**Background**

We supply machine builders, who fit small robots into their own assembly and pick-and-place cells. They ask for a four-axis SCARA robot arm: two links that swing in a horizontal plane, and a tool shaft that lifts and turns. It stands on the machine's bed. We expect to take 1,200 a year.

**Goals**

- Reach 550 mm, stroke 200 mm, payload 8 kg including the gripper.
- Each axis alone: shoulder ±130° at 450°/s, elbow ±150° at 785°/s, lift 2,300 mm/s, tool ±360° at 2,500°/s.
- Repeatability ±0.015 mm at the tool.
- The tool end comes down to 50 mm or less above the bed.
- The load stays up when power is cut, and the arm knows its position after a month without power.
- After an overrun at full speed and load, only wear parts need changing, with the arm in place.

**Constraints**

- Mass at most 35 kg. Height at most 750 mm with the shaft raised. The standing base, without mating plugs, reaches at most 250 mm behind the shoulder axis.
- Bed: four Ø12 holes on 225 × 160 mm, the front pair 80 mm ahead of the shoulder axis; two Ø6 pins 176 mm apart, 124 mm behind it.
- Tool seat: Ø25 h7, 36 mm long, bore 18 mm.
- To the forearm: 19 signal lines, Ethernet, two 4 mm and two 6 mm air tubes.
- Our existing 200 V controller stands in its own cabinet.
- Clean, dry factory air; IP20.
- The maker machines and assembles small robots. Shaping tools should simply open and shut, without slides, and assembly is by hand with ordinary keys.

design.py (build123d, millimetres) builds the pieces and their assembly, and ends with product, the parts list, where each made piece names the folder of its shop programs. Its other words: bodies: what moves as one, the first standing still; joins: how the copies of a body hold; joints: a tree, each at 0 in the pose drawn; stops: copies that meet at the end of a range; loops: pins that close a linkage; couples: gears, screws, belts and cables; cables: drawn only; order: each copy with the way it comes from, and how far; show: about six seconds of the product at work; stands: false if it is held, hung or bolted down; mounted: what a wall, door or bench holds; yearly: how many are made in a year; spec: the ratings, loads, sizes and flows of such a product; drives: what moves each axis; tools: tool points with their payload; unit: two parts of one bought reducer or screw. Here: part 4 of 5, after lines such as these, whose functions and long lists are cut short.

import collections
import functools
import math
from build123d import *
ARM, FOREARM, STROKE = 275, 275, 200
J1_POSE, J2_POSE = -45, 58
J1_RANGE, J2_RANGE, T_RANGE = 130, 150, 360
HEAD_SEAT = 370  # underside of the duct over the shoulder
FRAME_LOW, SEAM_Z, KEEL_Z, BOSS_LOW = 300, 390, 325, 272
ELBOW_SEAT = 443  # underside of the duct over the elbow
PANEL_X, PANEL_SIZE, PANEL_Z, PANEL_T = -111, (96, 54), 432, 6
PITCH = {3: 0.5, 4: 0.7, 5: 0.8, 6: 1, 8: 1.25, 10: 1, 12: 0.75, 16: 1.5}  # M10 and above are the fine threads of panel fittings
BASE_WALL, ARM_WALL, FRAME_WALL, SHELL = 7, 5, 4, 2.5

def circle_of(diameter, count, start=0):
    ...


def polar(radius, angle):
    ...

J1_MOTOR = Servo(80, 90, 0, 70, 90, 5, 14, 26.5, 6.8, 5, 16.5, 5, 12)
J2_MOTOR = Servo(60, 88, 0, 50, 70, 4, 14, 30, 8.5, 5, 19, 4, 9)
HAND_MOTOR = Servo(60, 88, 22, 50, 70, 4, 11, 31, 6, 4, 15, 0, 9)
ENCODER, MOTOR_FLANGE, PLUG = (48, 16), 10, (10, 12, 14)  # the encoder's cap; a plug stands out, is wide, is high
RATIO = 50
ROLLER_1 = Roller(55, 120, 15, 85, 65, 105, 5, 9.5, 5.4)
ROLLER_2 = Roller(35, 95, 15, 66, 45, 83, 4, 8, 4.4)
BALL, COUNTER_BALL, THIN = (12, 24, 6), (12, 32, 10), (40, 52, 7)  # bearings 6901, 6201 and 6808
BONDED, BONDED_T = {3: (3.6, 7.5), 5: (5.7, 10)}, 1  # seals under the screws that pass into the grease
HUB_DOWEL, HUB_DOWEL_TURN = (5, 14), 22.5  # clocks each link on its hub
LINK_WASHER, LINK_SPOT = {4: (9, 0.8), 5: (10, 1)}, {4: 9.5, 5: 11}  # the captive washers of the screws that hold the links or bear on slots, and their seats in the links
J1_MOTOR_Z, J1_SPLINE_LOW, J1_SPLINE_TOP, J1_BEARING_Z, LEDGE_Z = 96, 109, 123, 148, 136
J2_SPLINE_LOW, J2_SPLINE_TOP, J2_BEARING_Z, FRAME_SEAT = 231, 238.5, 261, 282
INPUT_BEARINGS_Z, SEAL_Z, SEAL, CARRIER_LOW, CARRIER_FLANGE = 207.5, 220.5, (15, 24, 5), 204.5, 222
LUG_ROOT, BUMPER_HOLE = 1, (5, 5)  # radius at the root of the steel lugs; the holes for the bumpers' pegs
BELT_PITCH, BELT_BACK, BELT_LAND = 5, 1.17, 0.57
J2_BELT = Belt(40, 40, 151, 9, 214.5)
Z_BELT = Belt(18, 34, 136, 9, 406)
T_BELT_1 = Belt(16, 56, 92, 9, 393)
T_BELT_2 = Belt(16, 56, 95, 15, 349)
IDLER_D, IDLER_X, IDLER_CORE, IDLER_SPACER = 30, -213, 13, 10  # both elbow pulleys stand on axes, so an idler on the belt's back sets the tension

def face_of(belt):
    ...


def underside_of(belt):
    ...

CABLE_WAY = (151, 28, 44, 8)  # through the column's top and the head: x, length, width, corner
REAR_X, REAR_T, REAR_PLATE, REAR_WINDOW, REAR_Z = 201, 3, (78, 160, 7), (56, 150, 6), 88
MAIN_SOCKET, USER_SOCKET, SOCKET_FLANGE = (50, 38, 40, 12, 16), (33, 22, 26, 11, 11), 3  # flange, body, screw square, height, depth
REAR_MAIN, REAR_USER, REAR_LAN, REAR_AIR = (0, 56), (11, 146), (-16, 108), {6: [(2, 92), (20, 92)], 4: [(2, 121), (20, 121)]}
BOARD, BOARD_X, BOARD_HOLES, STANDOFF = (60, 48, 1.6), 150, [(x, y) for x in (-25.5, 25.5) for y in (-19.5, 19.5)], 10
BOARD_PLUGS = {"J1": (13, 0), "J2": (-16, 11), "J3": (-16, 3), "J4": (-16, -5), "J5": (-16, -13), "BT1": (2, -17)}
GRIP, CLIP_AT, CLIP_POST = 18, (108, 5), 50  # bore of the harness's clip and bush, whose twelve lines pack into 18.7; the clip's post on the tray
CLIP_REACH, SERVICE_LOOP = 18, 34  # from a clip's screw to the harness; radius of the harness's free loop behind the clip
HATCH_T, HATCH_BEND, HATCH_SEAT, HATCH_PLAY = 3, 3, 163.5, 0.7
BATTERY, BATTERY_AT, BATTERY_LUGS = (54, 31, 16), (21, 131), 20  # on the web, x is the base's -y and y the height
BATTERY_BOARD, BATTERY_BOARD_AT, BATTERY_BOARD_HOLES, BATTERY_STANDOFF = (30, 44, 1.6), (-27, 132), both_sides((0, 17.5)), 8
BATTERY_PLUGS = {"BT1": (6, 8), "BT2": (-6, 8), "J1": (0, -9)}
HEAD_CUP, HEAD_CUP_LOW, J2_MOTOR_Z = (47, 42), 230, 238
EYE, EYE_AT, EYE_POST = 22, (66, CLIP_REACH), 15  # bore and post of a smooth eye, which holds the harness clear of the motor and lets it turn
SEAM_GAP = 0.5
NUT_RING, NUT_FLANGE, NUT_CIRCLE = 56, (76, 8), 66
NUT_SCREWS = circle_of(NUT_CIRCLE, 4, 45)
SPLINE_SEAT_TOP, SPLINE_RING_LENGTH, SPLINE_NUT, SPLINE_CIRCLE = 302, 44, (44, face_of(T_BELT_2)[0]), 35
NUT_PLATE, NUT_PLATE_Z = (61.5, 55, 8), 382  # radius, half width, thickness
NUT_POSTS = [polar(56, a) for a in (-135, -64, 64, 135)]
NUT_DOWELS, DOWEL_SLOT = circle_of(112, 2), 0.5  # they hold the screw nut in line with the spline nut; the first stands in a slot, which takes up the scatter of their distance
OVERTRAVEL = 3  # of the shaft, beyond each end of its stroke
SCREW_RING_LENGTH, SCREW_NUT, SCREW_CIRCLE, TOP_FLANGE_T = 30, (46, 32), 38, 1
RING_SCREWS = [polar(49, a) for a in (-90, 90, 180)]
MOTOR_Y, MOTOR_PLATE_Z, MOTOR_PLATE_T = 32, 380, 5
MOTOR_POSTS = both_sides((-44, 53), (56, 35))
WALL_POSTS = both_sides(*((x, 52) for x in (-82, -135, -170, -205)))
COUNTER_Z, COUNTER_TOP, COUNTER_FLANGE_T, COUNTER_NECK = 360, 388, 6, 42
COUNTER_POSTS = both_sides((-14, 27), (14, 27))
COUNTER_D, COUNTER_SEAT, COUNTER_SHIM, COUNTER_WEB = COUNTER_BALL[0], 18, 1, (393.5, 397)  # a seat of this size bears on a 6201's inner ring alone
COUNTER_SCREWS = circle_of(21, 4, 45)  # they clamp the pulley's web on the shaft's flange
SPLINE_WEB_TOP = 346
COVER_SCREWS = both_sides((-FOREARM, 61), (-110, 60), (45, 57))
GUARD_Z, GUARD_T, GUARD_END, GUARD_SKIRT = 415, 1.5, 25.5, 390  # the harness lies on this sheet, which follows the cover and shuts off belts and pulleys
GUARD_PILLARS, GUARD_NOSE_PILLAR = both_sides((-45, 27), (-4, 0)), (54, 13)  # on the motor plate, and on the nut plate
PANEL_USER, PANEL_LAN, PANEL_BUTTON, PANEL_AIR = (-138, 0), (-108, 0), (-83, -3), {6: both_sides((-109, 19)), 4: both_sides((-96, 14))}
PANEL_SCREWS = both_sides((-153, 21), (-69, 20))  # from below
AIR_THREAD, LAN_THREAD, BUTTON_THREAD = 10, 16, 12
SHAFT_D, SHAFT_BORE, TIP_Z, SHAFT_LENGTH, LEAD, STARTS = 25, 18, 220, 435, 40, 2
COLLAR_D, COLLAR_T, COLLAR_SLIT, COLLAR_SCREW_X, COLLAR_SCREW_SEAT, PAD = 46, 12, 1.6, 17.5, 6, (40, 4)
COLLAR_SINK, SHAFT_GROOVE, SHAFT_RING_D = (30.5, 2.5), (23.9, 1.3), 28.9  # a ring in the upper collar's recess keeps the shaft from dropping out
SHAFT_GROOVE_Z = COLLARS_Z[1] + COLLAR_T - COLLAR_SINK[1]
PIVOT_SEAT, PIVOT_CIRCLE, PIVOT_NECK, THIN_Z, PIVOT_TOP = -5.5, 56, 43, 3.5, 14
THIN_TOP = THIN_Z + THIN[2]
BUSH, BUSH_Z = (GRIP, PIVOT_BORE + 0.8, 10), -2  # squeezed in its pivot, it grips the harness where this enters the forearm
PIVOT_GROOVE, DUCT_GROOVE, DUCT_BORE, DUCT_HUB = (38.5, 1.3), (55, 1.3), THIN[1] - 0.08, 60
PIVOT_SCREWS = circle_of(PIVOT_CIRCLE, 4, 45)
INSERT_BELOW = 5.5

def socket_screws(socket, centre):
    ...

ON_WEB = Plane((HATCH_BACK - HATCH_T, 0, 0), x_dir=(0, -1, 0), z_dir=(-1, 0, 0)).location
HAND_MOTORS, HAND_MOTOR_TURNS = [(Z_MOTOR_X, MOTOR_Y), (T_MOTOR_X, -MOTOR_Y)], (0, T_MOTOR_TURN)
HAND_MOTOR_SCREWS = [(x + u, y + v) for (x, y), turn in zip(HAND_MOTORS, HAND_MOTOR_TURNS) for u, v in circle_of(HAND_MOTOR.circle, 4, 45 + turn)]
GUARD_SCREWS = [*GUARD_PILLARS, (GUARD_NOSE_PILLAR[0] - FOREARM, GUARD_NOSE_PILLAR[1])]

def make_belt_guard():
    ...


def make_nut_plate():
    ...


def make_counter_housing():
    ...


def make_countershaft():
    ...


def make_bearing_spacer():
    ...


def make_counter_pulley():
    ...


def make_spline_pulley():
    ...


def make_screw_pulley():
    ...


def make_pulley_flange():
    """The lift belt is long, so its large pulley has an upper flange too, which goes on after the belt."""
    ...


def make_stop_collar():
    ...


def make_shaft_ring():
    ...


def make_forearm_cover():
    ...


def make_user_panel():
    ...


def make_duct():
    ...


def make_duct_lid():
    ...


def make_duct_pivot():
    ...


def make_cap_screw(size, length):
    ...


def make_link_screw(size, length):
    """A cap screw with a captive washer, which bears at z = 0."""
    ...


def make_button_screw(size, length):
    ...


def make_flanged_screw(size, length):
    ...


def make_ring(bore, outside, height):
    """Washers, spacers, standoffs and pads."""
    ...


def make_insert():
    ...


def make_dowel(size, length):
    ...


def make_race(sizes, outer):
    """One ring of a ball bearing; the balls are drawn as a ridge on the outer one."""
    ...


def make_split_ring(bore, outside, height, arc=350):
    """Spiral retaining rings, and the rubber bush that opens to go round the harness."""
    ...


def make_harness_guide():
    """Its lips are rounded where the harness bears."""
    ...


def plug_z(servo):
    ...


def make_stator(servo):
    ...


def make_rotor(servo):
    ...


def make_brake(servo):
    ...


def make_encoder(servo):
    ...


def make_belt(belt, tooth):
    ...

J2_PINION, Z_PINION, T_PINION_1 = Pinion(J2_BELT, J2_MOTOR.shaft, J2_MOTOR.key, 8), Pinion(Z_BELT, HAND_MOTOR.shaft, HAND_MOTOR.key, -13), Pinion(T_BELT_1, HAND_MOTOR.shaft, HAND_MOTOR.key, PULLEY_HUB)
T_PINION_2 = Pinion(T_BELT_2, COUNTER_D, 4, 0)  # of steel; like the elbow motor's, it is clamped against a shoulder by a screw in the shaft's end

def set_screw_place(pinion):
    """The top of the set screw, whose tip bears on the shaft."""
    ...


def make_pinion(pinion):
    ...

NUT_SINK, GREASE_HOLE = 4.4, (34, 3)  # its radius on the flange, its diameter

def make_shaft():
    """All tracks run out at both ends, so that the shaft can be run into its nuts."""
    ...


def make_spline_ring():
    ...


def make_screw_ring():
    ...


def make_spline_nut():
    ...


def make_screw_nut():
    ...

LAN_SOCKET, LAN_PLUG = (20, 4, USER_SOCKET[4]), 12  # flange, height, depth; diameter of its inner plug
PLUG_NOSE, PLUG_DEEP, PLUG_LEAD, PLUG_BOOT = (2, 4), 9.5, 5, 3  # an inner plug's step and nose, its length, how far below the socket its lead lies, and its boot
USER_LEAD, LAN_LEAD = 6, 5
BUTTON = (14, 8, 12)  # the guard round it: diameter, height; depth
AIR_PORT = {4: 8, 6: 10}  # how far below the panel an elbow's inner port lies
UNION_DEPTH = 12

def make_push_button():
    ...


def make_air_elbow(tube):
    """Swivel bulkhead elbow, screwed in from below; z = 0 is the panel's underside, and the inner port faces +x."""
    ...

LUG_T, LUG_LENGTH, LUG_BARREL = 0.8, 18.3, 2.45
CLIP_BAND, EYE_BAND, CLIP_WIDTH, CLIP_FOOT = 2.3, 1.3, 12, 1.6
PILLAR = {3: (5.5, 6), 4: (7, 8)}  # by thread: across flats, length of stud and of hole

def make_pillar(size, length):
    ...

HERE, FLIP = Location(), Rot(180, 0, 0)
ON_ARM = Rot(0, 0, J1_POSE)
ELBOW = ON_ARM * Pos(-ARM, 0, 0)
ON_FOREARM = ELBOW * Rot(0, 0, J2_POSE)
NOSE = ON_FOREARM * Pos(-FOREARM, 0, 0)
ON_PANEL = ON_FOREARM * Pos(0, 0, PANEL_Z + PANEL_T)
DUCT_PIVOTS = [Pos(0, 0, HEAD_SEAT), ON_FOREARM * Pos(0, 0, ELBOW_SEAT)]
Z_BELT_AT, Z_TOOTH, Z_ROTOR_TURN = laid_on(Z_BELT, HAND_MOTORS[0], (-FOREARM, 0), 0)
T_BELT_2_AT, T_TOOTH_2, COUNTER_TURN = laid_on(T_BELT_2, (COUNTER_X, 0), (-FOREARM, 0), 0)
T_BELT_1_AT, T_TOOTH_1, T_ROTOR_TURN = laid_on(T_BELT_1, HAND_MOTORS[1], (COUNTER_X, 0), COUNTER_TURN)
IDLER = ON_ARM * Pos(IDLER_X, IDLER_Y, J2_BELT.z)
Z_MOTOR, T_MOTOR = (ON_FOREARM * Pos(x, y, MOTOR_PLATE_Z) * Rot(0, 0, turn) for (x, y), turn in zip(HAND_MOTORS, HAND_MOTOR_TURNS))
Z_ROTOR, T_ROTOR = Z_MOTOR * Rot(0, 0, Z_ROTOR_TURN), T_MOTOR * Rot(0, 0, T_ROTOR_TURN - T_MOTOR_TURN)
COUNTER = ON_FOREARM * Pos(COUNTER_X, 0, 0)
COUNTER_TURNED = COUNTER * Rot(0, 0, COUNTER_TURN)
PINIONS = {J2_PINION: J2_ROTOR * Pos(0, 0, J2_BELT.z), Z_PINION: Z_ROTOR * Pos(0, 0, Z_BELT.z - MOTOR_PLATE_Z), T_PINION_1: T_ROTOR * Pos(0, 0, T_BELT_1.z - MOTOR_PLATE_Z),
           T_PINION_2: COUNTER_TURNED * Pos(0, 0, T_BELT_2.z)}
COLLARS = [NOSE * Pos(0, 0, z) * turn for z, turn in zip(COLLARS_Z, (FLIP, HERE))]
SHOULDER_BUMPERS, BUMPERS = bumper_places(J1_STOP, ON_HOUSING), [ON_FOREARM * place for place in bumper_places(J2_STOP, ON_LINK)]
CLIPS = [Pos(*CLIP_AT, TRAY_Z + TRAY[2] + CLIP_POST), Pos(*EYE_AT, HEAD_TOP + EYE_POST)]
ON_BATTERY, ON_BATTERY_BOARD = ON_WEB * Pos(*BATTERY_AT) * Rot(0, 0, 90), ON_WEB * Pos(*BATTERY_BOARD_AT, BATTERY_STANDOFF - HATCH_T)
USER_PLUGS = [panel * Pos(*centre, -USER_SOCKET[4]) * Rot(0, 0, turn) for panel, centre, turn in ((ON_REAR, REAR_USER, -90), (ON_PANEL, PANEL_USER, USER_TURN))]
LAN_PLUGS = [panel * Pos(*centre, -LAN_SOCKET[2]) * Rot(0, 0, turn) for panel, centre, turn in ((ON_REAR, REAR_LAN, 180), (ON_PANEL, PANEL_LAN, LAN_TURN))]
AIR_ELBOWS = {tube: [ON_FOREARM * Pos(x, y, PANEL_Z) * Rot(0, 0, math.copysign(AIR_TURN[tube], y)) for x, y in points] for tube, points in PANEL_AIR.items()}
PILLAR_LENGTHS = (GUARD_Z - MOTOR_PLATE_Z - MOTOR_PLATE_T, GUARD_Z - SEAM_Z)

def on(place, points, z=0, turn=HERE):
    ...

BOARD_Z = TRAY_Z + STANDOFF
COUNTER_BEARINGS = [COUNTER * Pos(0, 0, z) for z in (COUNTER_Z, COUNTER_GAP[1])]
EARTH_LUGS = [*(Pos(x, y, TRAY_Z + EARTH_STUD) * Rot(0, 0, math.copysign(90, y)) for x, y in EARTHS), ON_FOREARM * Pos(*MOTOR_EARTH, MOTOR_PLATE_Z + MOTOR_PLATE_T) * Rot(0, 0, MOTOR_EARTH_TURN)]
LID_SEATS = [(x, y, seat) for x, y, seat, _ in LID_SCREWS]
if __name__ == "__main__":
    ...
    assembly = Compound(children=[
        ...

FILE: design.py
        *[place * make_button_screw(4, 16) for place in on(ON_FOREARM, MOTOR_POSTS + WALL_POSTS, MOTOR_PLATE_Z + MOTOR_PLATE_T)],  # Motor plate screw
        *[place * make_stator(HAND_MOTOR) for place in (Z_MOTOR, T_MOTOR)],  # Hand motor stator
        *[place * make_rotor(HAND_MOTOR) for place in (Z_ROTOR, T_ROTOR)],  # Hand motor rotor
        *[place * make_brake(HAND_MOTOR) for place in (Z_MOTOR, T_MOTOR)],  # Hand motor brake
        *[place * make_encoder(HAND_MOTOR) for place in (Z_MOTOR, T_MOTOR)],  # Hand motor encoder
        *[place * make_flanged_screw(4, 12) for place in on(ON_FOREARM, HAND_MOTOR_SCREWS, MOTOR_PLATE_Z + MOTOR_PLATE_T)],  # Hand motor screw
        PINIONS[Z_PINION] * make_pinion(Z_PINION),  # Z motor pulley-1
        PINIONS[T_PINION_1] * make_pinion(T_PINION_1),  # T motor pulley-1
        PINIONS[T_PINION_2] * make_pinion(T_PINION_2),  # Countershaft pinion-1
        ON_FOREARM * Z_BELT_AT * make_belt(Z_BELT, Z_TOOTH),  # Lift belt-1
        ON_FOREARM * T_BELT_1_AT * make_belt(T_BELT_1, T_TOOTH_1),  # First turn belt-1
        ON_FOREARM * T_BELT_2_AT * make_belt(T_BELT_2, T_TOOTH_2),  # Second turn belt-1
        COUNTER * make_counter_housing(),  # Countershaft housing-1
        *[place * make_link_screw(4, 16) for place in on(COUNTER, COUNTER_POSTS, COUNTER_Z + COUNTER_FLANGE_T)],  # Countershaft housing screw
        *[place * make_race(COUNTER_BALL, True) for place in COUNTER_BEARINGS],  # Countershaft bearing outer ring
        *[place * make_race(COUNTER_BALL, False) for place in COUNTER_BEARINGS],  # Countershaft bearing inner ring
        COUNTER_TURNED * make_countershaft(),  # Countershaft-1
        COUNTER * Pos(0, 0, COUNTER_Z - COUNTER_SHIM) * make_ring(COUNTER_D + 0.1, COUNTER_SEAT, COUNTER_SHIM),  # Pinion shim-1
        COUNTER * make_bearing_spacer(),  # Bearing spacer-1
        COUNTER_TURNED * make_counter_pulley(),  # Countershaft pulley-1
        *[place * make_button_screw(4, 8) for place in on(COUNTER_TURNED, COUNTER_SCREWS, COUNTER_WEB[1])],  # Countershaft pulley screw
        NOSE * make_spline_ring(),  # Spline nut ring-1
        NOSE * make_spline_nut(),  # Spline nut-1
        NOSE * make_spline_pulley(),  # Spline pulley-1
        *[place * make_cap_screw(4, 12) for place in on(NOSE, circle_of(SPLINE_CIRCLE, 6), SPLINE_WEB_TOP)],  # Spline pulley screw
        *[place * make_cap_screw(4, 12) for place in on(NOSE, NUT_SCREWS, BOSS_LOW + NUT_SINK, FLIP) + on(NOSE, NUT_SCREWS, SEAM_Z + NUT_FLANGE[1] - NUT_SINK)],  # Nut ring screw
        NOSE * Pos(0, 0, NUT_PLATE_Z) * make_nut_plate(),  # Nut plate-1
        *[place * make_dowel(*HUB_DOWEL) for place in on(NOSE, NUT_DOWELS, NUT_PLATE_Z - HUB_DOWEL[1] / 2)],  # Nut plate dowel
        *[place * make_button_screw(4, 16) for place in on(NOSE, NUT_POSTS, SEAM_Z)],  # Nut plate screw
        NOSE * make_screw_ring(),  # Screw nut ring-1
        NOSE * make_screw_nut(),  # Screw nut-1
        NOSE * make_screw_pulley(),  # Screw pulley-1
        NOSE * Pos(0, 0, face_of(Z_BELT)[1]) * make_pulley_flange(),  # Pulley flange-1
        *[place * make_cap_screw(3, 20) for place in on(NOSE, circle_of(SCREW_CIRCLE, 6), face_of(Z_BELT)[1] + TOP_FLANGE_T)],  # Screw pulley screw
        NOSE * Pos(0, 0, TIP_Z) * make_shaft(),  # Shaft-1
        *[place * make_stop_collar() for place in COLLARS],  # Stop collar
        *[place * Pos(COLLAR_SCREW_X, -COLLAR_SCREW_SEAT, COLLAR_T / 2) * Rot(90, 0, 0) * make_cap_screw(4, 16) for place in COLLARS],  # Collar screw
        *[place * Pos(0, 0, -PAD[1]) * make_ring(SHAFT_D + 1, *PAD) for place in COLLARS],  # Stop pad
        NOSE * Pos(0, 0, SHAFT_GROOVE_Z) * make_split_ring(SHAFT_GROOVE[0], SHAFT_RING_D, 1.2),  # Shaft retaining ring-1
        NOSE * make_shaft_ring(),  # Shaft ring-1
        *[place * make_button_screw(3, 8) for place in on(NOSE, RING_SCREWS, SEAM_Z + SHELL)],  # Shaft ring screw
        *[place * make_pillar(3, PILLAR_LENGTHS[0]) for place in on(ON_FOREARM, GUARD_PILLARS, GUARD_Z - PILLAR_LENGTHS[0])],  # Guard pillar
        NOSE * Pos(*GUARD_NOSE_PILLAR, SEAM_Z) * make_pillar(3, PILLAR_LENGTHS[1]),  # Short guard pillar-1
        ON_FOREARM * make_belt_guard(),  # Belt guard-1
        *[place * make_button_screw(3, 6) for place in on(ON_FOREARM, GUARD_SCREWS, GUARD_Z + GUARD_T)],  # Guard screw
        ON_FOREARM * make_forearm_cover(),  # Forearm cover-1
        *[place * make_button_screw(3, 8) for place in on(ON_FOREARM, COVER_SCREWS, SEAM_Z + SHELL + SEAM_GAP)],  # Forearm cover screw
        ON_FOREARM * Pos(0, 0, PANEL_Z) * make_user_panel(),  # User panel-1
        *[place * make_button_screw(3, 8) for place in on(ON_FOREARM, PANEL_SCREWS, PANEL_Z - SHELL, FLIP)],  # User panel screw
        *[place * make_button_screw(3, 8) for place in on(ON_PANEL, socket_screws(USER_SOCKET, PANEL_USER), SOCKET_FLANGE)],  # Panel socket screw
        ON_PANEL * Pos(*PANEL_BUTTON) * make_push_button(),  # Brake release button-1
        *[place * make_air_elbow(4) for place in AIR_ELBOWS[4]],  # Small air elbow
        *[place * make_air_elbow(6) for place in AIR_ELBOWS[6]],  # Large air elbow

        *[place * make_duct_pivot() for place in DUCT_PIVOTS],  # Duct pivot
        *[place * make_button_screw(3, 6) for pivot in DUCT_PIVOTS for place in on(pivot, PIVOT_SCREWS, PIVOT_SEAT + SHELL)],  # Pivot screw
        DUCT_PIVOTS[1] * Pos(0, 0, BUSH_Z) * make_split_ring(*BUSH, 358),  # Harness bush-1
        DUCT_PIVOTS[0] * Pos(0, 0, BUSH_Z) * make_harness_guide(),  # Harness guide-1
        *[place * Pos(0, 0, THIN_Z) * make_race(THIN, True) for place in DUCT_PIVOTS],  # Duct bearing outer ring
        *[place * Pos(0, 0, THIN_Z) * make_race(THIN, False) for place in DUCT_PIVOTS],  # Duct bearing inner ring
        *[place * Pos(0, 0, THIN_TOP) * make_split_ring(PIVOT_GROOVE[0], PIVOT_NECK, 1.2) for place in DUCT_PIVOTS],  # Pivot retaining ring
        *[place * Pos(0, 0, THIN_Z) * FLIP * make_split_ring(DUCT_GROOVE[0] - 5, DUCT_GROOVE[0], 1.2) for place in DUCT_PIVOTS],  # Duct retaining ring
        ON_ARM * make_duct(),  # Duct-1
        *[place * make_insert() for place in on(ON_ARM, LID_SEATS, -INSERT_BELOW)],  # Duct insert
        ON_ARM * make_duct_lid(),  # Duct lid-1
        *[place * make_button_screw(3, 10) for place in on(ON_ARM, LID_SEATS)],  # Duct lid screw
    ])


# ======== Harness: twelve lines cross both joints on their axes, inside the duct

def rounded(corners, radius):
    """A cable's way from (body, point) corners, each taken at the radius: body, point and direction."""
    points = [Vector(p) for _, p in corners]
    ways = [(b - a).normalized() for a, b in zip(points, points[1:])]
    way = [(corners[0][0], points[0], ways[0])]
    for (body, _), point, before, after in zip(corners[1:], points[1:], ways, ways[1:]):
        lead = radius * math.tan(math.radians(before.get_angle(after)) / 2)
        way += [(body, point - before * lead, before), (body, point + after * lead, after)] if lead > 2 else [(body, point, (before + after).normalized())]
    return [[body, [round(v, 2) for v in p], [round(v, 3) for v in d]] for body, p, d in way + [(corners[-1][0], points[-1], ways[-1])]]


def held(body, place, points):
    return [(body, (place * Pos(*point)).position) for point in points]


def beside(middle, offset):
    """The corners of a line that keeps its place in the bundle. The middle and the offset are given from the forearm's end, and both ends only give the direction."""
    points, offset, corners = [Vector(p) for p in middle], Vector(offset), []
    ways = [(b - a).normalized() for a, b in zip(points, points[1:])]
    for point, before, after in zip(points[1:], ways, ways[1:]):
        mitre = offset.dot(after) / (1 + before.dot(after))
        corners.insert(0, tuple(point + offset - before * mitre))
        offset -= (before + after) * mitre
    return corners


EYE_Z = CLIPS[1].position.Z + EYE_BAND + EYE / 2
CLIP_Y, CLIP_Z = CLIP_AT[1] - CLIP_REACH, CLIPS[0].position.Z + CLIP_BAND + GRIP / 2
OVER_THE_ARCH = [(x, 0, z) for x, z in ((-ARM, ELBOW_SEAT), (-ARM, 472), (-150, 470), (-88, 452), (0, 397), (0, HEAD_SEAT))]
DOWN_THE_COLUMN = [(x, 0, z) for x, z in ((0, HEAD_SEAT), (0, EYE_Z), (90, EYE_Z), (CABLE_WAY[0], 324), (CABLE_WAY[0], 270), (164, 205))] + [(150, 42, 115)]
ROUND_THE_LOOP = [(CLIP_AT[0] + 10, CLIP_Y + 2 * SERVICE_LOOP, CLIP_Z),
                  *((CLIP_AT[0] - 10 + x, CLIP_Y + SERVICE_LOOP + y, CLIP_Z) for x, y in circle_of(2 * SERVICE_LOOP / math.cos(math.pi / 8), 8, 112.5)[:4]), (136, CLIP_Y, CLIP_Z), (REAR_X, CLIP_Y, CLIP_Z)]
BEND = 3.3  # radius of every bend, in diameters
OVER_GUARD = GUARD_Z + GUARD_T + 3.5


def cable(d, finish, corners):
    return {"d": d, "finish": finish, "through": rounded(corners, BEND * d)}


def through_duct(d, finish, seat, start, end):
    """A line from the base to the forearm; seat is its place in the bundle over the elbow, as radius and angle."""
    x, y = polar(seat[0], seat[1] + J2_POSE)
    in_base = beside(DOWN_THE_COLUMN + ROUND_THE_LOOP, (ON_ARM * Pos(-x, y)).position)
    drop = (*polar(*seat), end[0][2])
    return cable(d, finish, held("base", HERE, start + in_base) + held("duct", ON_ARM, beside(OVER_THE_ARCH, (x, y))) + held("forearm", ON_FOREARM, [drop, *end]))


def from_rear(centre, deep, x):
    return [(REAR_X + REAR_T - deep, *centre), (x, *centre)]


def from_controller(y, z, x):
    return from_rear((REAR_MAIN[0] + y, REAR_MAIN[1] + z), MAIN_SOCKET[4], x)


def from_board(plug, z):
    x, y = BOARD_PLUGS[plug]
    return [(BOARD_X + x, y, BOARD_Z + BOARD[2] + 4), (BOARD_X + x, y, z)]


def to_hand_motor(motor, outer):
    side, top = math.copysign(1, HAND_MOTORS[motor][1]), MOTOR_PLATE_Z + plug_z(HAND_MOTOR) + PLUG[2] / 2
    x, y, _ = (Location(HAND_MOTORS[motor], HAND_MOTOR_TURNS[motor]) * Pos(HAND_MOTOR.side / 2 + PLUG[0] / 2, side * HAND_MOTOR.plug_y * (1 if outer else -1))).position
    plug, down = (x, y), (51, side * 13) if outer else (44, side * 19)
    return [(*down, OVER_GUARD + outer), (*down, 378), (*plug, top + 16), (*plug, top)]


def leaving(place, z, *reaches):
    """Points along the x of a plug or elbow, in the coordinates of the link that carries it."""
    link = ON_FOREARM if place.position.Z > SEAM_Z else HERE
    return [tuple((link.inverse() * place * Pos(x, 0, z)).position) for x in reaches]


def to_air_elbow(tube, k):
    (_, y, z), _ = way = leaving(AIR_ELBOWS[tube][k], -AIR_PORT[tube], 13, 8)
    return [(-55, y, z), *way]


def to_user_plug():
    way = leaving(USER_PLUGS[1], -PLUG_LEAD, 32, USER_SOCKET[1] / 2 + PLUG_BOOT)
    return [(-84, 2, way[0][2]), *way]


def from_earth(k):
    """A wire leaves an earth lug, as far as its first bend."""
    return [tuple((EARTH_LUGS[k] * Pos(x, 0, LUG_BARREL)).position) for x in (LUG_LENGTH, 29)]


def to_motor_plate():
    end, bend = ((ON_FOREARM.inverse() * Pos(point)).position for point in from_earth(2))
    return [(54, 4, OVER_GUARD - 0.5), tuple(bend), tuple(end)]


def to_j1_motor(side, z):
    x, y = J1_MOTOR.side / 2 + PLUG[0] / 2, side * J1_MOTOR.plug_y
    return [(x, y, z), (x, y, J1_MOTOR_Z + plug_z(J1_MOTOR) + PLUG[2] / 2)]


def to_j2_motor(side):
    z, y = J2_MOTOR_Z - plug_z(J2_MOTOR), side * (CABLE_WAY[2] / 2 - 5)
    return [(160, y, 205), (CABLE_WAY[0], y, 270), (CABLE_WAY[0], y, z), (95, side * J2_MOTOR.plug_y, z), (J2_MOTOR.side / 2 + PLUG[0], side * J2_MOTOR.plug_y, z)]


def from_battery_board(plug, across, high=22):
    """A wire of a pair leaves its plug, as far as its first bend."""
    x, y = BATTERY_PLUGS[plug]
    return [tuple((ON_BATTERY_BOARD * Pos(x + across, y, z)).position) for z in (BATTERY_BOARD[2] + 4, high + HATCH_T - BATTERY_STANDOFF)]


def battery_lead(across):
    end, bend = from_battery_board("BT1", across)
    return [tuple((ON_WEB * Pos(BATTERY_AT[0] - 8 - across, bend[2] + across, z)).position) for z in (BATTERY[2], 22)] + [bend, end]

def backup_lead(across):
    """It drops through the harness's loop, and lies in a bight that lets the hatch be lifted out."""
    end, (x, y, z) = from_battery_board("J1", across, 19)
    bight = [(x, y, 60), (55 + across, 34 + across, 40), (62 + across, 56 + across, 24), (BOARD_X + BOARD_PLUGS["BT1"][0] - across, 32, 42)]
    return [end, (x, y, z), *bight, *((u - across, v, w) for u, v, w in from_board("BT1", 42)[::-1])]


POWER, SIGNAL, AIR, EARTH = "orange plastic", "black rubber", "blue plastic", "yellow plastic"


# ======== Product

def copies(name, last, first=1):
    return [f"{name}-{k}" for k in range(first, last + 1)]


def one(*names):
    return [f"{name}-1" for name in names]


def made(folder, material, finish):
    return {"folder": folder, "material": material, "finish": finish}


def bought(name, material, finish, grams, threads=(), **more):
    return {"bought": name, "material": material, "finish": finish, "grams": grams, **({"threads": list(threads)} if threads else {}), **more}


def threads(size, points, start, end, male=False):
    return [{"male": male, "d": size, "pitch": PITCH[size], "from": [x, y, start], "to": [x, y, end]} for x, y in points]


def servo_pieces(label, name, servo, grams):
    parts = {"stator": ("aluminium and electrical steel", "dark grey paint", threads(servo.screw, circle_of(servo.circle, 4, 45), 0, -MOTOR_FLANGE) if servo is HAND_MOTOR else ()),
             "rotor": ("steel", "ground steel", threads(servo.end_screw, [(0, 0)], servo.shaft_length, servo.shaft_length - 2 * servo.end_screw) if servo.end_screw else ()),
             "encoder": ("PBT", "black plastic", ()), "brake": ("steel", "black paint", ())}
    return {f"{label} {part}": bought(name, material, finish, mass, taps) for (part, (material, finish, taps)), mass in zip(parts.items(), grams)}


def reducer_pieces(label, wave_name, wave_grams, roller_name, roller, roller_grams):
    return {f"{label} circular spline": bought(wave_name, "cast iron", "grey steel", wave_grams[0]),
            f"{label} flexspline": bought(wave_name, "alloy steel", "bright steel", wave_grams[1]),
            f"{label} wave generator": bought(wave_name, "bearing steel", "bright steel", wave_grams[2]),
            f"{label} bearing outer ring": bought(roller_name, "bearing steel", "ground steel", roller_grams[0]),
            f"{label} bearing inner ring": bought(roller_name, "bearing steel", "ground steel", roller_grams[1], threads(roller.screw, circle_of(roller.inner_circle, 8), roller.width, 0))}


def belt_piece(belt):
    return bought(f"timing belt round-tooth 5 mm, {belt.width} wide, endless, {belt.teeth * BELT_PITCH} long, {belt.teeth} teeth", "rubber", "black rubber", round(belt.teeth * belt.width / 55), flexible=True)


def pinion_piece(pinion, grams, material="aluminium 6061", finish="aluminium"):
    _, y, z = set_screw_place(pinion).position
    return bought(f"timing pulley HTD 5M, {pinion.belt.first} teeth, {pinion.belt.width} mm belt, bore {pinion.bore}, keyway", material, finish, grams,
                  [{"male": False, "d": 4, "pitch": PITCH[4], "from": [0, y, z], "to": [0, pinion.bore / 2, z]}] if pinion.hub else ())


def pillar_piece(size, length, grams):
    across, stud = PILLAR[size]
    return bought(f"brass pillar M{size} x {length} with a stud {stud} long, {across} across flats", "brass", "brass", grams,
                  threads(size, [(0, 0)], 0, -stud, male=True) + threads(size, [(0, 0)], length, length - stud))


def link_screw_piece(size, length, grams):
    wide, t = LINK_WASHER[size]
    return bought(f"socket cap screw M{size} x {length}, class 12.9, with a captive hardened washer {wide} x {t}", "alloy steel", "blackened steel", grams, threads(size, [(0, 0)], 0, t - length, male=True))


def spot(place, z=0):
    return [round(v, 3) for v in (place * Pos(0, 0, z)).position]


def hinge(name, parent, child, place, z, **more):
    return {"name": name, "type": "hinge", "on": parent, "moves": child, "at": spot(place, z), "axis": [0, 0, 1], **more}


def put(names, way, travel=40):
    return {"put": one(names) if isinstance(names, str) else names, "from": way, "travel": travel}


def aside(name, *steps):
    return {"group": name, "steps": list(steps)}


def start(*names):
    return {"put": list(names)}


def toward(place, x, y, z):
    return [round(v, 4) for v in (place * Pos(x, y, z)).position - place.position]


def motor(label, k=1, brake=False):
    return [f"{label} {part}-{k}" for part in ("stator", "rotor", "encoder", "brake")[:3 + brake]]


def bearing(label, k=1):
    return [f"{label} outer ring-{k}", f"{label} inner ring-{k}"]


def keyed(key, place):
    return put([key], toward(place, 1, 0, 0), 10)


def set_screw(k):
    pinion = list(PINIONS)[k - 1]
    return put([f"Pulley set screw-{k}"], toward(PINIONS[pinion], 0, 1, 0), 15)


def laid(belt):
    return {"put": one(belt), "in_place": "wound"}


def reducer_steps(label, k):
    """Output bearing, hub, cup and circular spline go into their housing."""
    return [start(f"{label} housing-1"), put(bearing(f"{label} bearing"), ABOVE), put(copies(f"{label} bearing screw", 8), ABOVE), put(f"{label} hub", ABOVE), put([f"Hub dowel-{k}"], ABOVE),
            put(f"{label} flexspline", BELOW, 60), put(f"{label} clamp ring", BELOW, 60), put(copies(f"{label} flexspline screw", 8), BELOW, 60),
            put(f"{label} circular spline", BELOW), put(copies(f"{label} spline screw", 8), BELOW)]


def shaft_end(k, way, label="End"):
    return [put([f"{label} washer-{k}"], way), put([f"{label} screw-{k}"], way)]


def bumpers(name, places, way):
    """Each is brought in beside its lug, and pressed home."""
    return [{"put": [f"{name}-{k}"], "path": [toward(place, 0, 0, BUMPER_HOLE[1]), [25 * v for v in way]]} for k, place in enumerate(places, 1)]


ABOVE, BELOW, BEHIND, AHEAD = [0, 0, 1], [0, 0, -1], [1, 0, 0], [-1, 0, 0]
# The foundry heat treats the castings to T6 before they are machined
CASTING, BAR, STEEL, WHITE, DARK = "aluminium A356", "aluminium 6061-T6", "steel C45", "#eef0f2", "#4a4d50"
TEMPERED = "alloy steel 42CrMo4"  # bought quenched and tempered (+QT), and machined so
SCREW_SPLINE = f"ball screw spline {SHAFT_D} x {LEAD} lead, hollow, {SHAFT_LENGTH} long, with two rotary nuts"
USER_CONNECTOR = "flange feed-through socket, shell 20, 19 contacts, 50 V 2 A, keyed, with angled inner plug"
LAN_CONNECTOR = "M12 X-coded Ethernet feed-through socket, 8 contacts, M16 x 1.5, with angled inner plug"
IDLER_UNIT, DUCT_BEARING = f"plain back-side idler {IDLER_D} x 14, on two sealed ball bearings, bore 5", "sealed ball bearing 6808-2RS, 40 x 52 x 7"
# Cap screws are class 12.9, and every screw in a drive or link is set in medium thread locker, which isn't drawn
STANDARD = {
    "ISO4762 M3x16": ("Elbow spline screw",), "ISO4762 M3x20": ("Input carrier screw", "Screw pulley screw"), "ISO4762 M4x10": ("Pinion screw",),
    "ISO4762 M4x12": ("Spline pulley screw", "Nut ring screw"), "ISO4762 M4x16": ("J2 motor screw", "Collar screw"),
    "ISO4762 M4x20": ("Elbow bearing screw",), "ISO4762 M5x16": ("J1 motor screw", "Elbow flexspline screw", "Elbow housing screw"),
    "ISO4762 M5x20": ("Shoulder bearing screw", "Shoulder housing screw"), "ISO4762 M5x25": ("Shoulder spline screw",), "ISO4762 M8x20": ("Shoulder flexspline screw",),
    "ISO4762 M5x30": ("Idler screw",), "ISO4762 M5x35": ("Motor flange screw",), "ISO4762 M5x10": ("Wave generator screw",), "ISO4762 M6x20": ("Head bolt", "Stop dog screw"),
    "ISO7380 M3x5": ("Battery screw",), "ISO7380 M3x6": ("Rear socket screw", "Tray screw", "Board screw", "Battery board screw", "Pivot screw", "Guard screw"),
    "ISO7380 M3x8": ("Head cover screw", "Belt cover screw", "Shaft ring screw", "Forearm cover screw", "User panel screw", "Panel socket screw"), "ISO7380 M3x10": ("Duct lid screw", "Hatch screw"),
    "ISO7380 M4x6": ("Earth screw",), "ISO7380 M4x8": ("Clip screw", "Countershaft pulley screw"), "ISO7380 M4x10": ("Bottom plate screw", "Rear plate screw"),
    "ISO7380 M4x16": ("Motor plate screw", "Nut plate screw"), "ISO10642 M3x10": ("End screw",), "ISO4026 M4x5": ("Pulley set screw",), "ISO4026 M8x8": ("Stop hole plug",),
    "ISO2338 5x16": ("Head dowel",), "ISO2338 5x14": ("Hub dowel", "Nut plate dowel"), "ISO2338 8x22": ("Housing dowel",), "ISO2338 10x22": ("Stop dog dowel",), "INSERT M3x4": ("Duct insert",),
    "STANDOFF M3x10": ("Board standoff",), "STANDOFF M3x8": ("Battery board standoff",), "STANDOFF M4x8": ("Earth stud",), "BEARING 6901": ("Ball bearing outer ring", "Ball bearing inner ring"),
    "BEARING 6201": ("Countershaft bearing outer ring", "Countershaft bearing inner ring"), "ORING 113x1.5": ("Shoulder O-ring",), "ORING 75x1.5": ("Elbow O-ring", "Motor O-ring")}

product = {
    "name": "Four-axis SCARA robot, 550 mm reach, 8 kg",
    "yearly": 1200,
    "pieces": {
        "Base": made("base", CASTING, f"{WHITE} paint"),
        "Head": made("head", CASTING, "aluminium"),
        "First arm": made("arm", CASTING, f"{WHITE} paint"),
        "Forearm frame": made("forearm_frame", CASTING, f"{WHITE} paint"),
        "Head cover": made("head_cover", "PC-ABS", f"{WHITE} plastic"),
        "Belt cover": made("belt_cover", "PC-ABS", f"{WHITE} plastic"),
        "Forearm cover": made("forearm_cover", "PC-ABS", f"{WHITE} plastic"),
        "Shaft ring": made("shaft_ring", "PC-ABS", f"{DARK} plastic"),
        "Duct": made("duct", "PA6-GF30", f"{DARK} plastic"),
        "Duct lid": made("duct_lid", "PA6-GF30", f"{DARK} plastic"),
        "Duct pivot": made("duct_pivot", BAR, "aluminium"),
        "User panel": made("user_panel", BAR, "#33363a anodised aluminium"),
        "Bottom plate": made("bottom_plate", "galvanised steel DX51D", "zinc steel"),
        "Rear plate": made("rear_plate", "galvanised steel DX51D", "zinc steel"),
        "Tray": made("tray", "galvanised steel DX51D", "zinc steel"),
        "Hatch": made("hatch", "galvanised steel DX51D", f"{WHITE} paint"),
        "Junction board": made("junction_board", "FR4", "green"),
        "Battery board": made("battery_board", "FR4", "green"),
        "Shoulder housing": made("j1_housing", STEEL, "bright steel"),
        "Shoulder hub": made("j1_hub", STEEL, "bright steel"),
        "Shoulder clamp ring": made("j1_clamp_ring", STEEL, "bright steel"),
        "Motor flange": made("j1_motor_flange", BAR, "aluminium"),
        "Elbow housing": made("j2_housing", TEMPERED, "bright steel"),
        "Elbow hub": made("j2_hub", STEEL, "bright steel"),
        "Elbow clamp ring": made("j2_clamp_ring", STEEL, "bright steel"),
        "Input carrier": made("input_carrier", BAR, "aluminium"),
        "Input shaft": made("input_shaft", STEEL, "ground steel"),
        "Elbow pulley": made("elbow_pulley", BAR, "anodised aluminium"),
        "Stop dog": made("stop_dog", TEMPERED, "blackened steel"),
        "Bumper": made("bumper", "acetal (POM)", "black plastic"),
        "Shoulder bumper": made("shoulder_bumper", "acetal (POM)", "black plastic"),
        "Idler plate": made("idler_plate", "mild steel S235", "zinc steel"),
        "Motor plate": made("motor_plate", BAR, "aluminium"),
        "Nut plate": made("nut_plate", BAR, "aluminium"),
        "Countershaft housing": made("counter_housing", BAR, "aluminium"),
        "Countershaft": made("countershaft", STEEL, "ground steel"),
        "Bearing spacer": made("bearing_spacer", STEEL, "bright steel"),
        "Countershaft pulley": made("counter_pulley", BAR, "anodised aluminium"),
        "Spline pulley": made("spline_pulley", BAR, "anodised aluminium"),
        "Screw pulley": made("screw_pulley", BAR, "anodised aluminium"),
        "Pulley flange": made("pulley_flange", "galvanised steel DX51D", "zinc steel"),
        "Belt guard": made("belt_guard", "aluminium 5052-H32", "aluminium"),
        "Stop collar": made("stop_collar", STEEL, "#8e9194 steel"),

        **servo_pieces("J1 motor", "AC servo motor 80 mm, 200 V 750 W, 2.4 N m, 6000 rpm, with oil seal, tapped shaft and absolute encoder", J1_MOTOR, (1650, 590, 60)),
        **servo_pieces("J2 motor", "AC servo motor 60 mm, 200 V 400 W, 1.3 N m, 6700 rpm, with tapped shaft and absolute encoder", J2_MOTOR, (840, 300, 60)),
        **servo_pieces("Hand motor", "AC servo motor 60 mm, 200 V 200 W, 0.64 N m, 6700 rpm, with tapped flange, 24 V 1.3 N m brake and absolute encoder", HAND_MOTOR, (550, 200, 50, 350)),
        **reducer_pieces("Shoulder", "strain wave reducer, high-torque cup set size 32 with keyed hub on an Oldham coupling, ratio 50, rated 99 N m, peak 281 N m", (445, 178, 267),
                         "sealed bolted crossed roller bearing 55 x 120 x 15, static 29.5 kN", ROLLER_1, (631, 369)),
        **reducer_pieces("Elbow", "strain wave reducer, high-torque cup set size 20 with keyed hub on an Oldham coupling, ratio 50, rated 33 N m, peak 73 N m", (130, 56, 94),
                         "sealed bolted crossed roller bearing 35 x 95 x 15, static 22.3 kN", ROLLER_2, (371, 249)),
        "Shaft": bought(SCREW_SPLINE, "bearing steel", "#8e9194 steel", 750),
        "Spline nut": bought(SCREW_SPLINE, "bearing steel", "grey steel", 480, threads(4, circle_of(SPLINE_CIRCLE, 6), SPLINE_NUT[1], SPLINE_NUT[1] - 8)),
        "Spline nut ring": bought(SCREW_SPLINE, "bearing steel", "grey steel", 400),
        "Screw nut": bought(SCREW_SPLINE, "bearing steel", "blackened steel", 370, threads(3, circle_of(SCREW_CIRCLE, 6), underside_of(Z_BELT), underside_of(Z_BELT) - 8)),
        "Screw nut ring": bought(SCREW_SPLINE, "bearing steel", "grey steel", 280),
        "Elbow belt": belt_piece(J2_BELT), "Lift belt": belt_piece(Z_BELT), "First turn belt": belt_piece(T_BELT_1), "Second turn belt": belt_piece(T_BELT_2),
        "J2 motor pulley": pinion_piece(J2_PINION, 113), "Z motor pulley": pinion_piece(Z_PINION, 27), "T motor pulley": pinion_piece(T_PINION_1, 18), "Countershaft pinion": pinion_piece(T_PINION_2, 50, STEEL, "blackened steel"),
        "Idler wheel": bought(IDLER_UNIT, "aluminium 6061", "aluminium", 26),
        "Idler core": bought(IDLER_UNIT, "bearing steel", "ground steel", 16),
        "Idler spacer": bought("aluminium round spacer M5 x 10, plain, outside 10", "aluminium 6061", "aluminium", 1.5),
        "Duct bearing outer ring": bought(DUCT_BEARING, "bearing steel", "ground steel", 19),
        "Duct bearing inner ring": bought(DUCT_BEARING, "bearing steel", "ground steel", 13),
        "Pivot retaining ring": bought("spiral retaining ring for a 40 shaft, groove 38.5 x 1.3", "spring steel", "blackened spring steel", 2.6, flexible=True),
        "Duct retaining ring": bought("spiral retaining ring for a 52 bore, groove 55 x 1.3", "spring steel", "blackened spring steel", 3.7, flexible=True),
        "Shaft retaining ring": bought("spiral retaining ring for a 25 shaft, heavy duty, groove 23.9 x 1.3", "spring steel", "blackened spring steel", 1.9, flexible=True),
        "Harness bush": bought("slit cable bush 34 x 18 x 10, EPDM", "rubber EPDM", "black rubber", 7),
        "Harness guide": bought("push-in cable liner 33 x 25 x 16, nylon", "PA6", "black plastic", 6),
        "First arm screw": link_screw_piece(5, 30, 6.4), "Forearm screw": link_screw_piece(4, 20, 3.1),
        "Idler plate screw": link_screw_piece(4, 16, 2.8), "Countershaft housing screw": link_screw_piece(4, 16, 2.8),
        "Hand motor screw": bought("flanged button head socket screw M4 x 12, class 10.9, to ISO 7380-2", "alloy steel", "blackened steel", 1.7, threads(4, [(0, 0)], 0, -12, male=True)),
        **{f"{size} screw seal": bought(f"bonded seal M{screw}, {BONDED[screw][0]} x {BONDED[screw][1]} x {BONDED_T}, nitrile", "steel", "zinc steel", grams) for size, screw, grams in (("Small", 3, 0.2), ("Large", 5, 0.3))},
        "Bore circlip": bought("bore circlip DIN 472 24 x 1.2, groove 25.2 x 1.3", "spring steel", "blackened spring steel", 1.4, flexible=True),
        "Input seal": bought("rotary shaft seal 15 x 24 x 5, type A, fkm", "rubber", "black rubber", 3),
        "Large key": bought("round-ended key 5 x 5 x 16 to DIN 6885 A", STEEL, "bright steel", 2.9),
        "Middle key": bought("round-ended key 4 x 4 x 16 to DIN 6885 A", STEEL, "bright steel", 1.9),
        "Small key": bought("round-ended key 3 x 3 x 8 to DIN 6885 A", STEEL, "bright steel", 0.5),
        "Wave generator washer": bought("large or penny washer M5, 20 x 1.2, zinc steel", "steel", "zinc steel", 2.8),
        "End washer": bought("countersunk shaft end washer M3, 14 x 2", "steel", "blackened steel", 2.1),
        "Pinion washer": bought("thick shaft end washer M4, 18 x 3", "steel", "blackened steel", 5.6),
        "Pinion shim": bought("shim ring DIN 988, 12 x 18 x 1", "steel", "bright steel", 1.1),
        "Stop pad": bought("urethane washer 26 x 40 x 4, 90 Shore A", "TPU", "#55585b rubber", 3.5),
        "Controller socket": bought("flange socket, shell 32, 52 contacts, 250 V 13 A, keyed", "aluminium", "dark grey paint", 110),
        "User socket": bought(USER_CONNECTOR, "zinc", "black paint", 28),
        "User plug": bought(USER_CONNECTOR, "PBT", "black plastic", 9),
        "Socket cap": bought("push-on dust cap for a shell 20 socket", "LDPE", "black plastic", 2.2),
        "Network plug": bought(LAN_CONNECTOR, "zinc", "nickel", 7),
        "Network socket": bought(LAN_CONNECTOR, "brass", "black nickel", 18, threads(LAN_THREAD, [(0, 0)], 0, -LAN_SOCKET[2], male=True)),
        "Network socket nut": bought("lock nut M16 x 1.5, 19 across flats, 3 thick", "brass", "nickel", 2.8, threads(LAN_THREAD, [(0, 0)], 0, 3)),
        "Air union nut": bought("thin panel nut M10x1, hexagon 14, 3 thick, brass", "brass", "nickel", 2.3, threads(AIR_THREAD, [(0, 0)], 0, 3)),
        "Brake release button": bought("push button 12 mm, short body, with guard, momentary, 24 V 2 A", "PA6", "black plastic", 5, threads(BUTTON_THREAD, [(0, 0)], 0, -BUTTON[2], male=True)),
        **{f"{size} air union": bought(f"push-in bulkhead union M10 x 1, {tube} mm tube, 10 bar", "brass", "nickel", 9, threads(AIR_THREAD, [(0, 0)], 0, -UNION_DEPTH, male=True)) for size, tube in (("Small", 4), ("Large", 6))},
        **{f"{size} air elbow": bought(f"push-in swivel bulkhead elbow M10 x 1, {tube} mm tube, 10 bar", "brass", "black nickel", 10, threads(AIR_THREAD, [(0, 0)], 0, PANEL_T + 3, male=True)) for size, tube in (("Small", 4), ("Large", 6))},
        "Encoder battery": bought("encoder backup battery 3.6 V 5.2 Ah, primary cells in a case with lugs and lead", "ABS", "black plastic", 48),
        "Earth terminal": bought("insulated ring lug M4 for 1.5 mm2, crimped", "copper, tinned", "tin", 0.8),
        "Harness clip": bought("P-clip 18 mm, band 12 wide, rubber-lined steel, M4", "zinc steel", "black rubber", 10),
        "Harness eye": bought("P-clip 22 mm, band 12 wide, plain nylon with rounded edges, M4", "PA6", "white plastic", 1.7),
        "Port plug": bought("push-in ribbed hole plug for a 30 hole, flat head 34", "LDPE", f"{WHITE} plastic", 1.6),
        "Clip post": pillar_piece(4, CLIP_POST, 18), "Eye post": pillar_piece(4, EYE_POST, 5.4), "Guard pillar": pillar_piece(3, PILLAR_LENGTHS[0], 6.6), "Short guard pillar": pillar_piece(3, PILLAR_LENGTHS[1], 5.5),
        **{name: {"bought": size} for size, names in STANDARD.items() for name in names},
    },
    "bodies": {
        "base": one("Base"),
        "J1 rotor": one("J1 motor rotor", "Large key", "Shoulder wave generator", "Wave generator washer", "Wave generator screw"),
        "J2 rotor": [*one("J2 motor rotor", "J2 motor pulley", "Pulley set screw", "Pinion washer", "Pinion screw"), "Large key-2"],
        "first arm": [*one("First arm", "Shoulder bearing inner ring", "Shoulder hub", "Shoulder flexspline", "Shoulder clamp ring", "Elbow belt", "Idler plate", "Idler core", "Idler spacer", "Idler screw",
                           "Belt cover", "Elbow housing", "Elbow bearing outer ring", "Elbow circular spline", "Input carrier", "Elbow O-ring", "Input seal", "Bore circlip", "Port plug"),
                      "Hub dowel-1", *copies("Small screw seal", 4), *copies("Shoulder flexspline screw", 8), *copies("First arm screw", 8), *copies("Stop hole plug", 2), *copies("Idler plate screw", 2), *copies("Belt cover screw", 3), *copies("Housing dowel", 7, 4),
                      *copies("Elbow housing screw", 6), *copies("Elbow bearing screw", 8), *copies("Elbow spline screw", 8), *copies("Input carrier screw", 4), *copies("Ball bearing outer ring", 2)],
        "idler": one("Idler wheel"),
        "elbow input": [*one("Input shaft", "Elbow pulley", "Elbow wave generator"), *(copy for name in ("Small key", "Ball bearing inner ring", "End washer", "End screw") for copy in copies(name, 2))],
        "forearm": [*one("Forearm frame", "Elbow bearing inner ring", "Elbow hub", "Elbow flexspline", "Elbow clamp ring", "Motor plate", "Lift belt", "First turn belt", "Second turn belt",
                         "Countershaft housing", "Spline nut ring", "Nut plate", "Screw nut ring", "Shaft ring", "Forearm cover", "User panel", "Brake release button", "Belt guard", "Short guard pillar", "Stop dog"),
                    "User socket-2", "Network socket-2", "Duct pivot-2", "Duct bearing inner ring-2", "Pivot retaining ring-2", "Harness bush-1", "Hub dowel-2", "Earth terminal-3", "Earth screw-3",
                    "User plug-2", "Network plug-2", *copies("Pivot screw", 8, 5), *copies("Bumper", 2), *copies("Stop dog dowel", 2), *copies("Stop dog screw", 2),
                    *(copy for name, count in (("Elbow flexspline screw", 8), ("Forearm screw", 8), ("Motor plate screw", 12), ("Hand motor stator", 2), ("Hand motor brake", 2), ("Hand motor encoder", 2),
                                               ("Hand motor screw", 8), ("Countershaft housing screw", 4), ("Nut ring screw", 8), ("Nut plate screw", 4), ("Shaft ring screw", 3), ("Forearm cover screw", 6),
                                               ("User panel screw", 4), ("Panel socket screw", 4), ("Small air elbow", 2), ("Large air elbow", 2), ("Countershaft bearing outer ring", 2), ("Nut plate dowel", 2),
                                               ("Guard pillar", 3), ("Guard screw", 4)) for copy in copies(name, count))],
        "Z rotor": ["Hand motor rotor-1", "Z motor pulley-1", "Middle key-2", "Pulley set screw-2"],
        "T rotor": ["Hand motor rotor-2", "T motor pulley-1", "Middle key-3", "Pulley set screw-3"],
        "countershaft": [*one("Countershaft", "Countershaft pulley", "Countershaft pinion", "Bearing spacer", "Middle key", "Pinion shim"), *copies("Countershaft bearing inner ring", 2),
                         *copies("Countershaft pulley screw", 4), "Pinion washer-2", "Pinion screw-2"],
        "spline nut": [*one("Spline nut", "Spline pulley"), *copies("Spline pulley screw", 6)],
        "screw nut": [*one("Screw nut", "Screw pulley", "Pulley flange"), *copies("Screw pulley screw", 6)],
        "shaft": ["Shaft-1", "Shaft retaining ring-1", *copies("Stop collar", 2), *copies("Collar screw", 2), *copies("Stop pad", 2)],
        "duct": [*one("Duct", "Duct lid"), *copies("Duct bearing outer ring", 2), *copies("Duct retaining ring", 2), *copies("Duct insert", 4), *copies("Duct lid screw", 4)],
    },
    "joins": [
        *([pin, "Base-1", "press"] for pin in copies("Head dowel", 2)), *([pin, "Forearm frame-1", "press"] for pin in copies("Nut plate dowel", 2)),
        *([pin, "Shoulder housing-1", "press"] for pin in copies("Shoulder bumper", 2) + copies("Housing dowel", 3)), *([pin, "Elbow housing-1", "press"] for pin in copies("Housing dowel", 7, 4)),
        *([pin, "Stop dog-1", "press"] for pin in copies("Bumper", 2) + copies("Stop dog dowel", 2)), ["Socket cap-1", "User socket-1", "press"], ["Port plug-1", "First arm-1", "press"],
        ["Hub dowel-1", "Shoulder hub-1", "press"], ["Hub dowel-2", "Elbow hub-1", "press"], ["Input seal-1", "Input carrier-1", "press"], ["Harness bush-1", "Duct pivot-2", "press"],
        ["Harness guide-1", "Duct pivot-1", "press"],
        *([stud, "Tray-1", "press"] for stud in copies("Board standoff", 4) + copies("Earth stud", 2)),  # self-clinching: the sheet flows into a groove under a serrated head
        *([stud, "Hatch-1", "press"] for stud in copies("Battery board standoff", 2)),
        *([f"{label} {ring} ring-{k}", seat, "press"] for label, seats in (("Ball bearing", one("Input carrier", "Input shaft")), ("Countershaft bearing", one("Countershaft housing", "Countershaft")))
          for ring, seat in zip(("outer", "inner"), seats) for k in (1, 2)),
        ["Duct bearing outer ring-1", "Duct-1", "press"],
        *([insert, "Duct-1", "press"] for insert in copies("Duct insert", 4)),  # knurled, and melted into their holes
        *(join for k in (1, 2) for join in ([f"Stop collar-{k}", "Shaft-1", "clamp"], [f"Stop pad-{k}", f"Stop collar-{k}", "glue"], [f"Pivot retaining ring-{k}", f"Duct pivot-{k}", "snap"],
                                            [f"Duct retaining ring-{k}", "Duct-1", "snap"])),
        ["Bore circlip-1", "Input carrier-1", "snap"], ["Shaft retaining ring-1", "Shaft-1", "snap"],
    ],
    # J1 and J2 have the controller's ranges; their bumpers touch a quarter of a degree further on. The controller must also keep a folded forearm off the head. Z runs from pad to pad, and the controller keeps to the stroke between. T has no stop.
    "joints": [
        hinge("J1", "base", "first arm", HERE, J1_BEARING_Z + ROLLER_1.width / 2, range=[-J1_RANGE - J1_POSE, J1_RANGE - J1_POSE]),
        hinge("J2", "first arm", "forearm", ELBOW, J2_BEARING_Z + ROLLER_2.width / 2, range=[-J2_RANGE - J2_POSE, J2_RANGE - J2_POSE]),
        hinge("T", "forearm", "spline nut", NOSE, SPLINE_SEAT_TOP, range=[-T_RANGE, T_RANGE]),
        {"name": "Z", "type": "slide", "on": "spline nut", "moves": "shaft", "at": spot(NOSE, SPLINE_SEAT_TOP), "axis": [0, 0, 1], "range": [-STROKE - OVERTRAVEL, OVERTRAVEL]},
        hinge("J1 rotor", "base", "J1 rotor", HERE, J1_MOTOR_Z), hinge("J2 rotor", "base", "J2 rotor", HERE, J2_MOTOR_Z),
        hinge("elbow input", "first arm", "elbow input", ELBOW, INPUT_BEARINGS_Z + BALL[2]), hinge("idler", "first arm", "idler", IDLER, 0),
        hinge("Z rotor", "forearm", "Z rotor", Z_MOTOR, 0), hinge("T rotor", "forearm", "T rotor", T_MOTOR, 0),
        hinge("countershaft", "forearm", "countershaft", COUNTER, (COUNTER_Z + COUNTER_TOP) / 2), hinge("screw nut", "forearm", "screw nut", NOSE, NUT_PLATE_Z),
        hinge("duct", "base", "duct", HERE, HEAD_SEAT + THIN[2] / 2),
    ],
    "loops": [{"between": ["duct", "forearm"], "at": spot(ELBOW, ELBOW_SEAT + THIN[2] / 2), "axis": [0, 0, 1]}],
    "stops": [{"joint": "Z", "at": OVERTRAVEL, "between": ["Stop pad-1", "Spline nut-1"]}, {"joint": "Z", "at": -STROKE - OVERTRAVEL, "between": ["Stop pad-2", "Screw nut-1"]}],
    # Both strain wave sets run in grease, and their teeth and the balls of the two nuts aren't drawn
    "couples": [
        {"follows": "J1 rotor", "drive": "J1", "ratio": -RATIO, "between": one("Shoulder wave generator", "Shoulder flexspline"), "unit": True},
        {"follows": "elbow input", "drive": "J2", "ratio": -RATIO, "between": one("Elbow wave generator", "Elbow flexspline"), "unit": True},
        # This motor stands on the base, so it also turns once for each turn of J1, which the controller adds
        {"follows": "J2 rotor", "drive": "elbow input", "between": one("J2 motor pulley", "Elbow pulley"), "belt": "Elbow belt-1", "ratio": J2_BELT.second / J2_BELT.first},
        {"follows": "idler", "drive": "elbow input", "between": one("Idler wheel", "Elbow pulley"), "belt": "Elbow belt-1", "crossed": True},
        # This nut also turns once for each turn of T, which the controller adds to keep the height
        {"follows": "screw nut", "drive": "Z", "ratio": -360 / LEAD, "between": one("Screw nut", "Shaft"), "unit": True},
        {"follows": "Z rotor", "drive": "screw nut", "between": one("Z motor pulley", "Screw pulley"), "belt": "Lift belt-1", "ratio": Z_BELT.second / Z_BELT.first},
        {"follows": "countershaft", "drive": "T", "between": one("Countershaft pinion", "Spline pulley"), "belt": "Second turn belt-1", "ratio": T_BELT_2.second / T_BELT_2.first},
        {"follows": "T rotor", "drive": "countershaft", "between": one("T motor pulley", "Countershaft pulley"), "belt": "First turn belt-1", "ratio": T_BELT_1.second / T_BELT_1.first},
    ],
    # J1: 2.4 N m x 50 at 75 %. J2: what its reducer bears. Z: 0.64 N m x 34/18 on a 40 lead at 85 %. T: 0.64 N m x 12.25 at 90 %, its peak limited for the belts.
    "drives": [
        {"joint": "J1", "by": one("J1 motor stator", "J1 motor rotor"), "rated": 90, "peak": 270, "speed": 450},
        {"joint": "J2", "by": one("J2 motor stator", "J2 motor rotor"), "rated": 33, "peak": 73, "speed": 785, "with": "J1"},
        {"joint": "Z", "by": one("Hand motor stator", "Hand motor rotor"), "rated": 160, "peak": 480, "speed": 2300, "brake": True, "with": "T"},
        {"joint": "T", "by": ["Hand motor stator-2", "Hand motor rotor-2"], "rated": 7, "peak": 14, "speed": 2500, "brake": True},
    ],
    "tools": [{"on": "Shaft-1", "at": spot(NOSE, TIP_Z), "payload_kg": 8}],
    # Supply rails. All come from the controller's own cabinet, through the controller socket; it fuses each, and its stop circuit cuts the four drives and the brake rail.
    #   Drives, 200 V three-phase, one for each motor: J1 4.4 A (13 A peak), J2 2.6 A (8 A), Z and T 1.6 A (5 A) each, by the four orange cables with their earth cores.
    #   Brakes, 24 V, 0.3 A each: a pair in the Z and T power cables. The release button goes to a 24 V input of the controller by its own thin cable.
    #   Encoders, 5 V, 0.1 A each, and a serial pair each: trunk to J1 of the junction board, then J2 to J5 to the four encoders.
    #   Encoder backup, 3.6 V, 0.2 mA: battery to BT1 or BT2 of the battery board, each behind its diode, then through a fuse and a pair of wires to BT1 of the junction board.
    #     A fresh battery goes on the free plug before the old one comes off, with the mains off. Nothing else feeds this rail, so the encoders warn of a low battery.
    #     If it fails, they lose only their count of turns (7.2 degrees each at shoulder and elbow), which is found again against the end stops and the shaft's flat.
    #   User lines, 19 cores of 50 V 2 A, Ethernet, and four air tubes for 5.9 bar: rear plate to user panel.
    #   Protective earth: socket to a stud on the tray, and from a second stud to the forearm's motor plate. The Ethernet screen bonds the user panel.
    # The harness is made up on the bench and threaded with its plugs on. Its lines lie loose in a slippery braid, and are made for a twist of 360 degrees a metre.
    # Only the clip on the tray and the bush over the elbow grip it. The 0.9 m between them turns freely in the loop, the column, the eye and the liner, and shares the 280 degrees of both joints: 310 a metre.
    # Its braid isn't drawn, nor the slack that lies in the duct and on the belt guard
    "cables": [
        cable(6, POWER, held("base", HERE, from_controller(-9, -5, 150)[:1] + to_j1_motor(-1, REAR_MAIN[1] - 5))),
        cable(5, POWER, held("base", HERE, from_controller(13, 6, 168) + [(176, 36, 110), (176, 26, 170)] + to_j2_motor(1))),
        through_duct(5, POWER, (6.9, 45), from_controller(6, 12, 174), to_hand_motor(0, False)),
        through_duct(5, POWER, (6.9, -35), from_controller(-6, 12, 184), to_hand_motor(1, False)),
        cable(5, SIGNAL, held("base", HERE, from_controller(0, -3, 150)[:1] + from_board("J1", REAR_MAIN[1] - 3)[::-1])),
        cable(4, SIGNAL, held("base", HERE, from_board("J2", 50) + [(CLIP_AT[0], 15, 50)] + to_j1_motor(1, 50))),
        cable(4, SIGNAL, held("base", HERE, from_board("J5", 44) + [(150, -38, 70), (160, -30, 150)] + to_j2_motor(-1))),
        through_duct(4, SIGNAL, (3.4, 10), from_board("J3", 44), to_hand_motor(0, True)),
        through_duct(4, SIGNAL, (7.4, 2), from_board("J4", 56) + [(152, -22, 66)], to_hand_motor(1, True)),
        through_duct(3, SIGNAL, (7.3, 165), from_controller(-13, 6, 186) + [(144, -2, 50)], [(-60, -3, 426.5), (PANEL_BUTTON[0] + BUTTON_THREAD / 2, PANEL_BUTTON[1], 427.5)]),
        through_duct(USER_LEAD, SIGNAL, (1.7, 165), leaving(USER_PLUGS[0], -PLUG_LEAD, USER_SOCKET[1] / 2 + PLUG_BOOT, 60), to_user_plug()),
        through_duct(LAN_LEAD, "green plastic", (6.9, -162), leaving(LAN_PLUGS[0], -PLUG_LEAD, LAN_PLUG / 2 + PLUG_BOOT, 48) + [(156, -2, 52)],
                     leaving(LAN_PLUGS[1], -PLUG_LEAD, 17, LAN_PLUG / 2 + PLUG_BOOT)),
        *(through_duct(tube, AIR, seat, from_rear(REAR_AIR[tube][k], UNION_DEPTH, x) + bight, to_air_elbow(tube, k))
          for tube, k, seat, x, bight in ((4, 0, (7.4, -126), 177, []), (4, 1, (7.3, 137), 187, [(120, 32, 66)]), (6, 0, (6.4, -84), 188, []), (6, 1, (6.4, 94), 170, [(134, 46, 60)]))),
        *(cable(1.5, finish, held("base", HERE, lead(across))) for lead in (battery_lead, backup_lead) for across, finish in ((-1, "red plastic"), (1, "black plastic"))),
        cable(2.5, EARTH, held("base", HERE, from_earth(1) + [(171, 35, 46)] + from_controller(8, -10, 171)[::-1])),
        through_duct(2.5, EARTH, (2.8, -52), from_earth(0) + [(172, -33, 56)], to_motor_plate()),
    ],
    "order": [
        start("Base-1"), put(copies("Head dowel", 2), ABOVE),
        aside("shoulder motor", start("Motor flange-1"), put("Motor O-ring", BELOW), put(motor("J1 motor"), BELOW), put(copies("J1 motor screw", 4), BELOW, 100),
              keyed("Large key-1", HERE), put("Shoulder wave generator", ABOVE), put("Wave generator washer", ABOVE), put("Wave generator screw", ABOVE), put("Shoulder O-ring", ABOVE)),
        aside("shoulder drive", *reducer_steps("Shoulder", 1), put(["@shoulder motor"], BELOW), put(copies("Large screw seal", 4), BELOW, 100), put(copies("Motor flange screw", 4), BELOW, 100),
              put(copies("Housing dowel", 3), BELOW)),
        put(["@shoulder drive"], ABOVE, 170), put(copies("Shoulder housing screw", 10), ABOVE), *bumpers("Shoulder bumper", SHOULDER_BUMPERS, ABOVE),

        # The seal goes in after the shaft, back first, over a tapered sleeve that covers the key seat and is drawn off upward
        aside("elbow input", start("Input carrier-1"), put(bearing("Ball bearing", 2), BELOW), put(bearing("Ball bearing"), BELOW), put("Bore circlip", BELOW), put("Input shaft", ABOVE),
              put("Input seal", ABOVE), keyed("Small key-2", ELBOW), put("Elbow wave generator", ABOVE), *shaft_end(2, ABOVE), put("Elbow O-ring", ABOVE)),
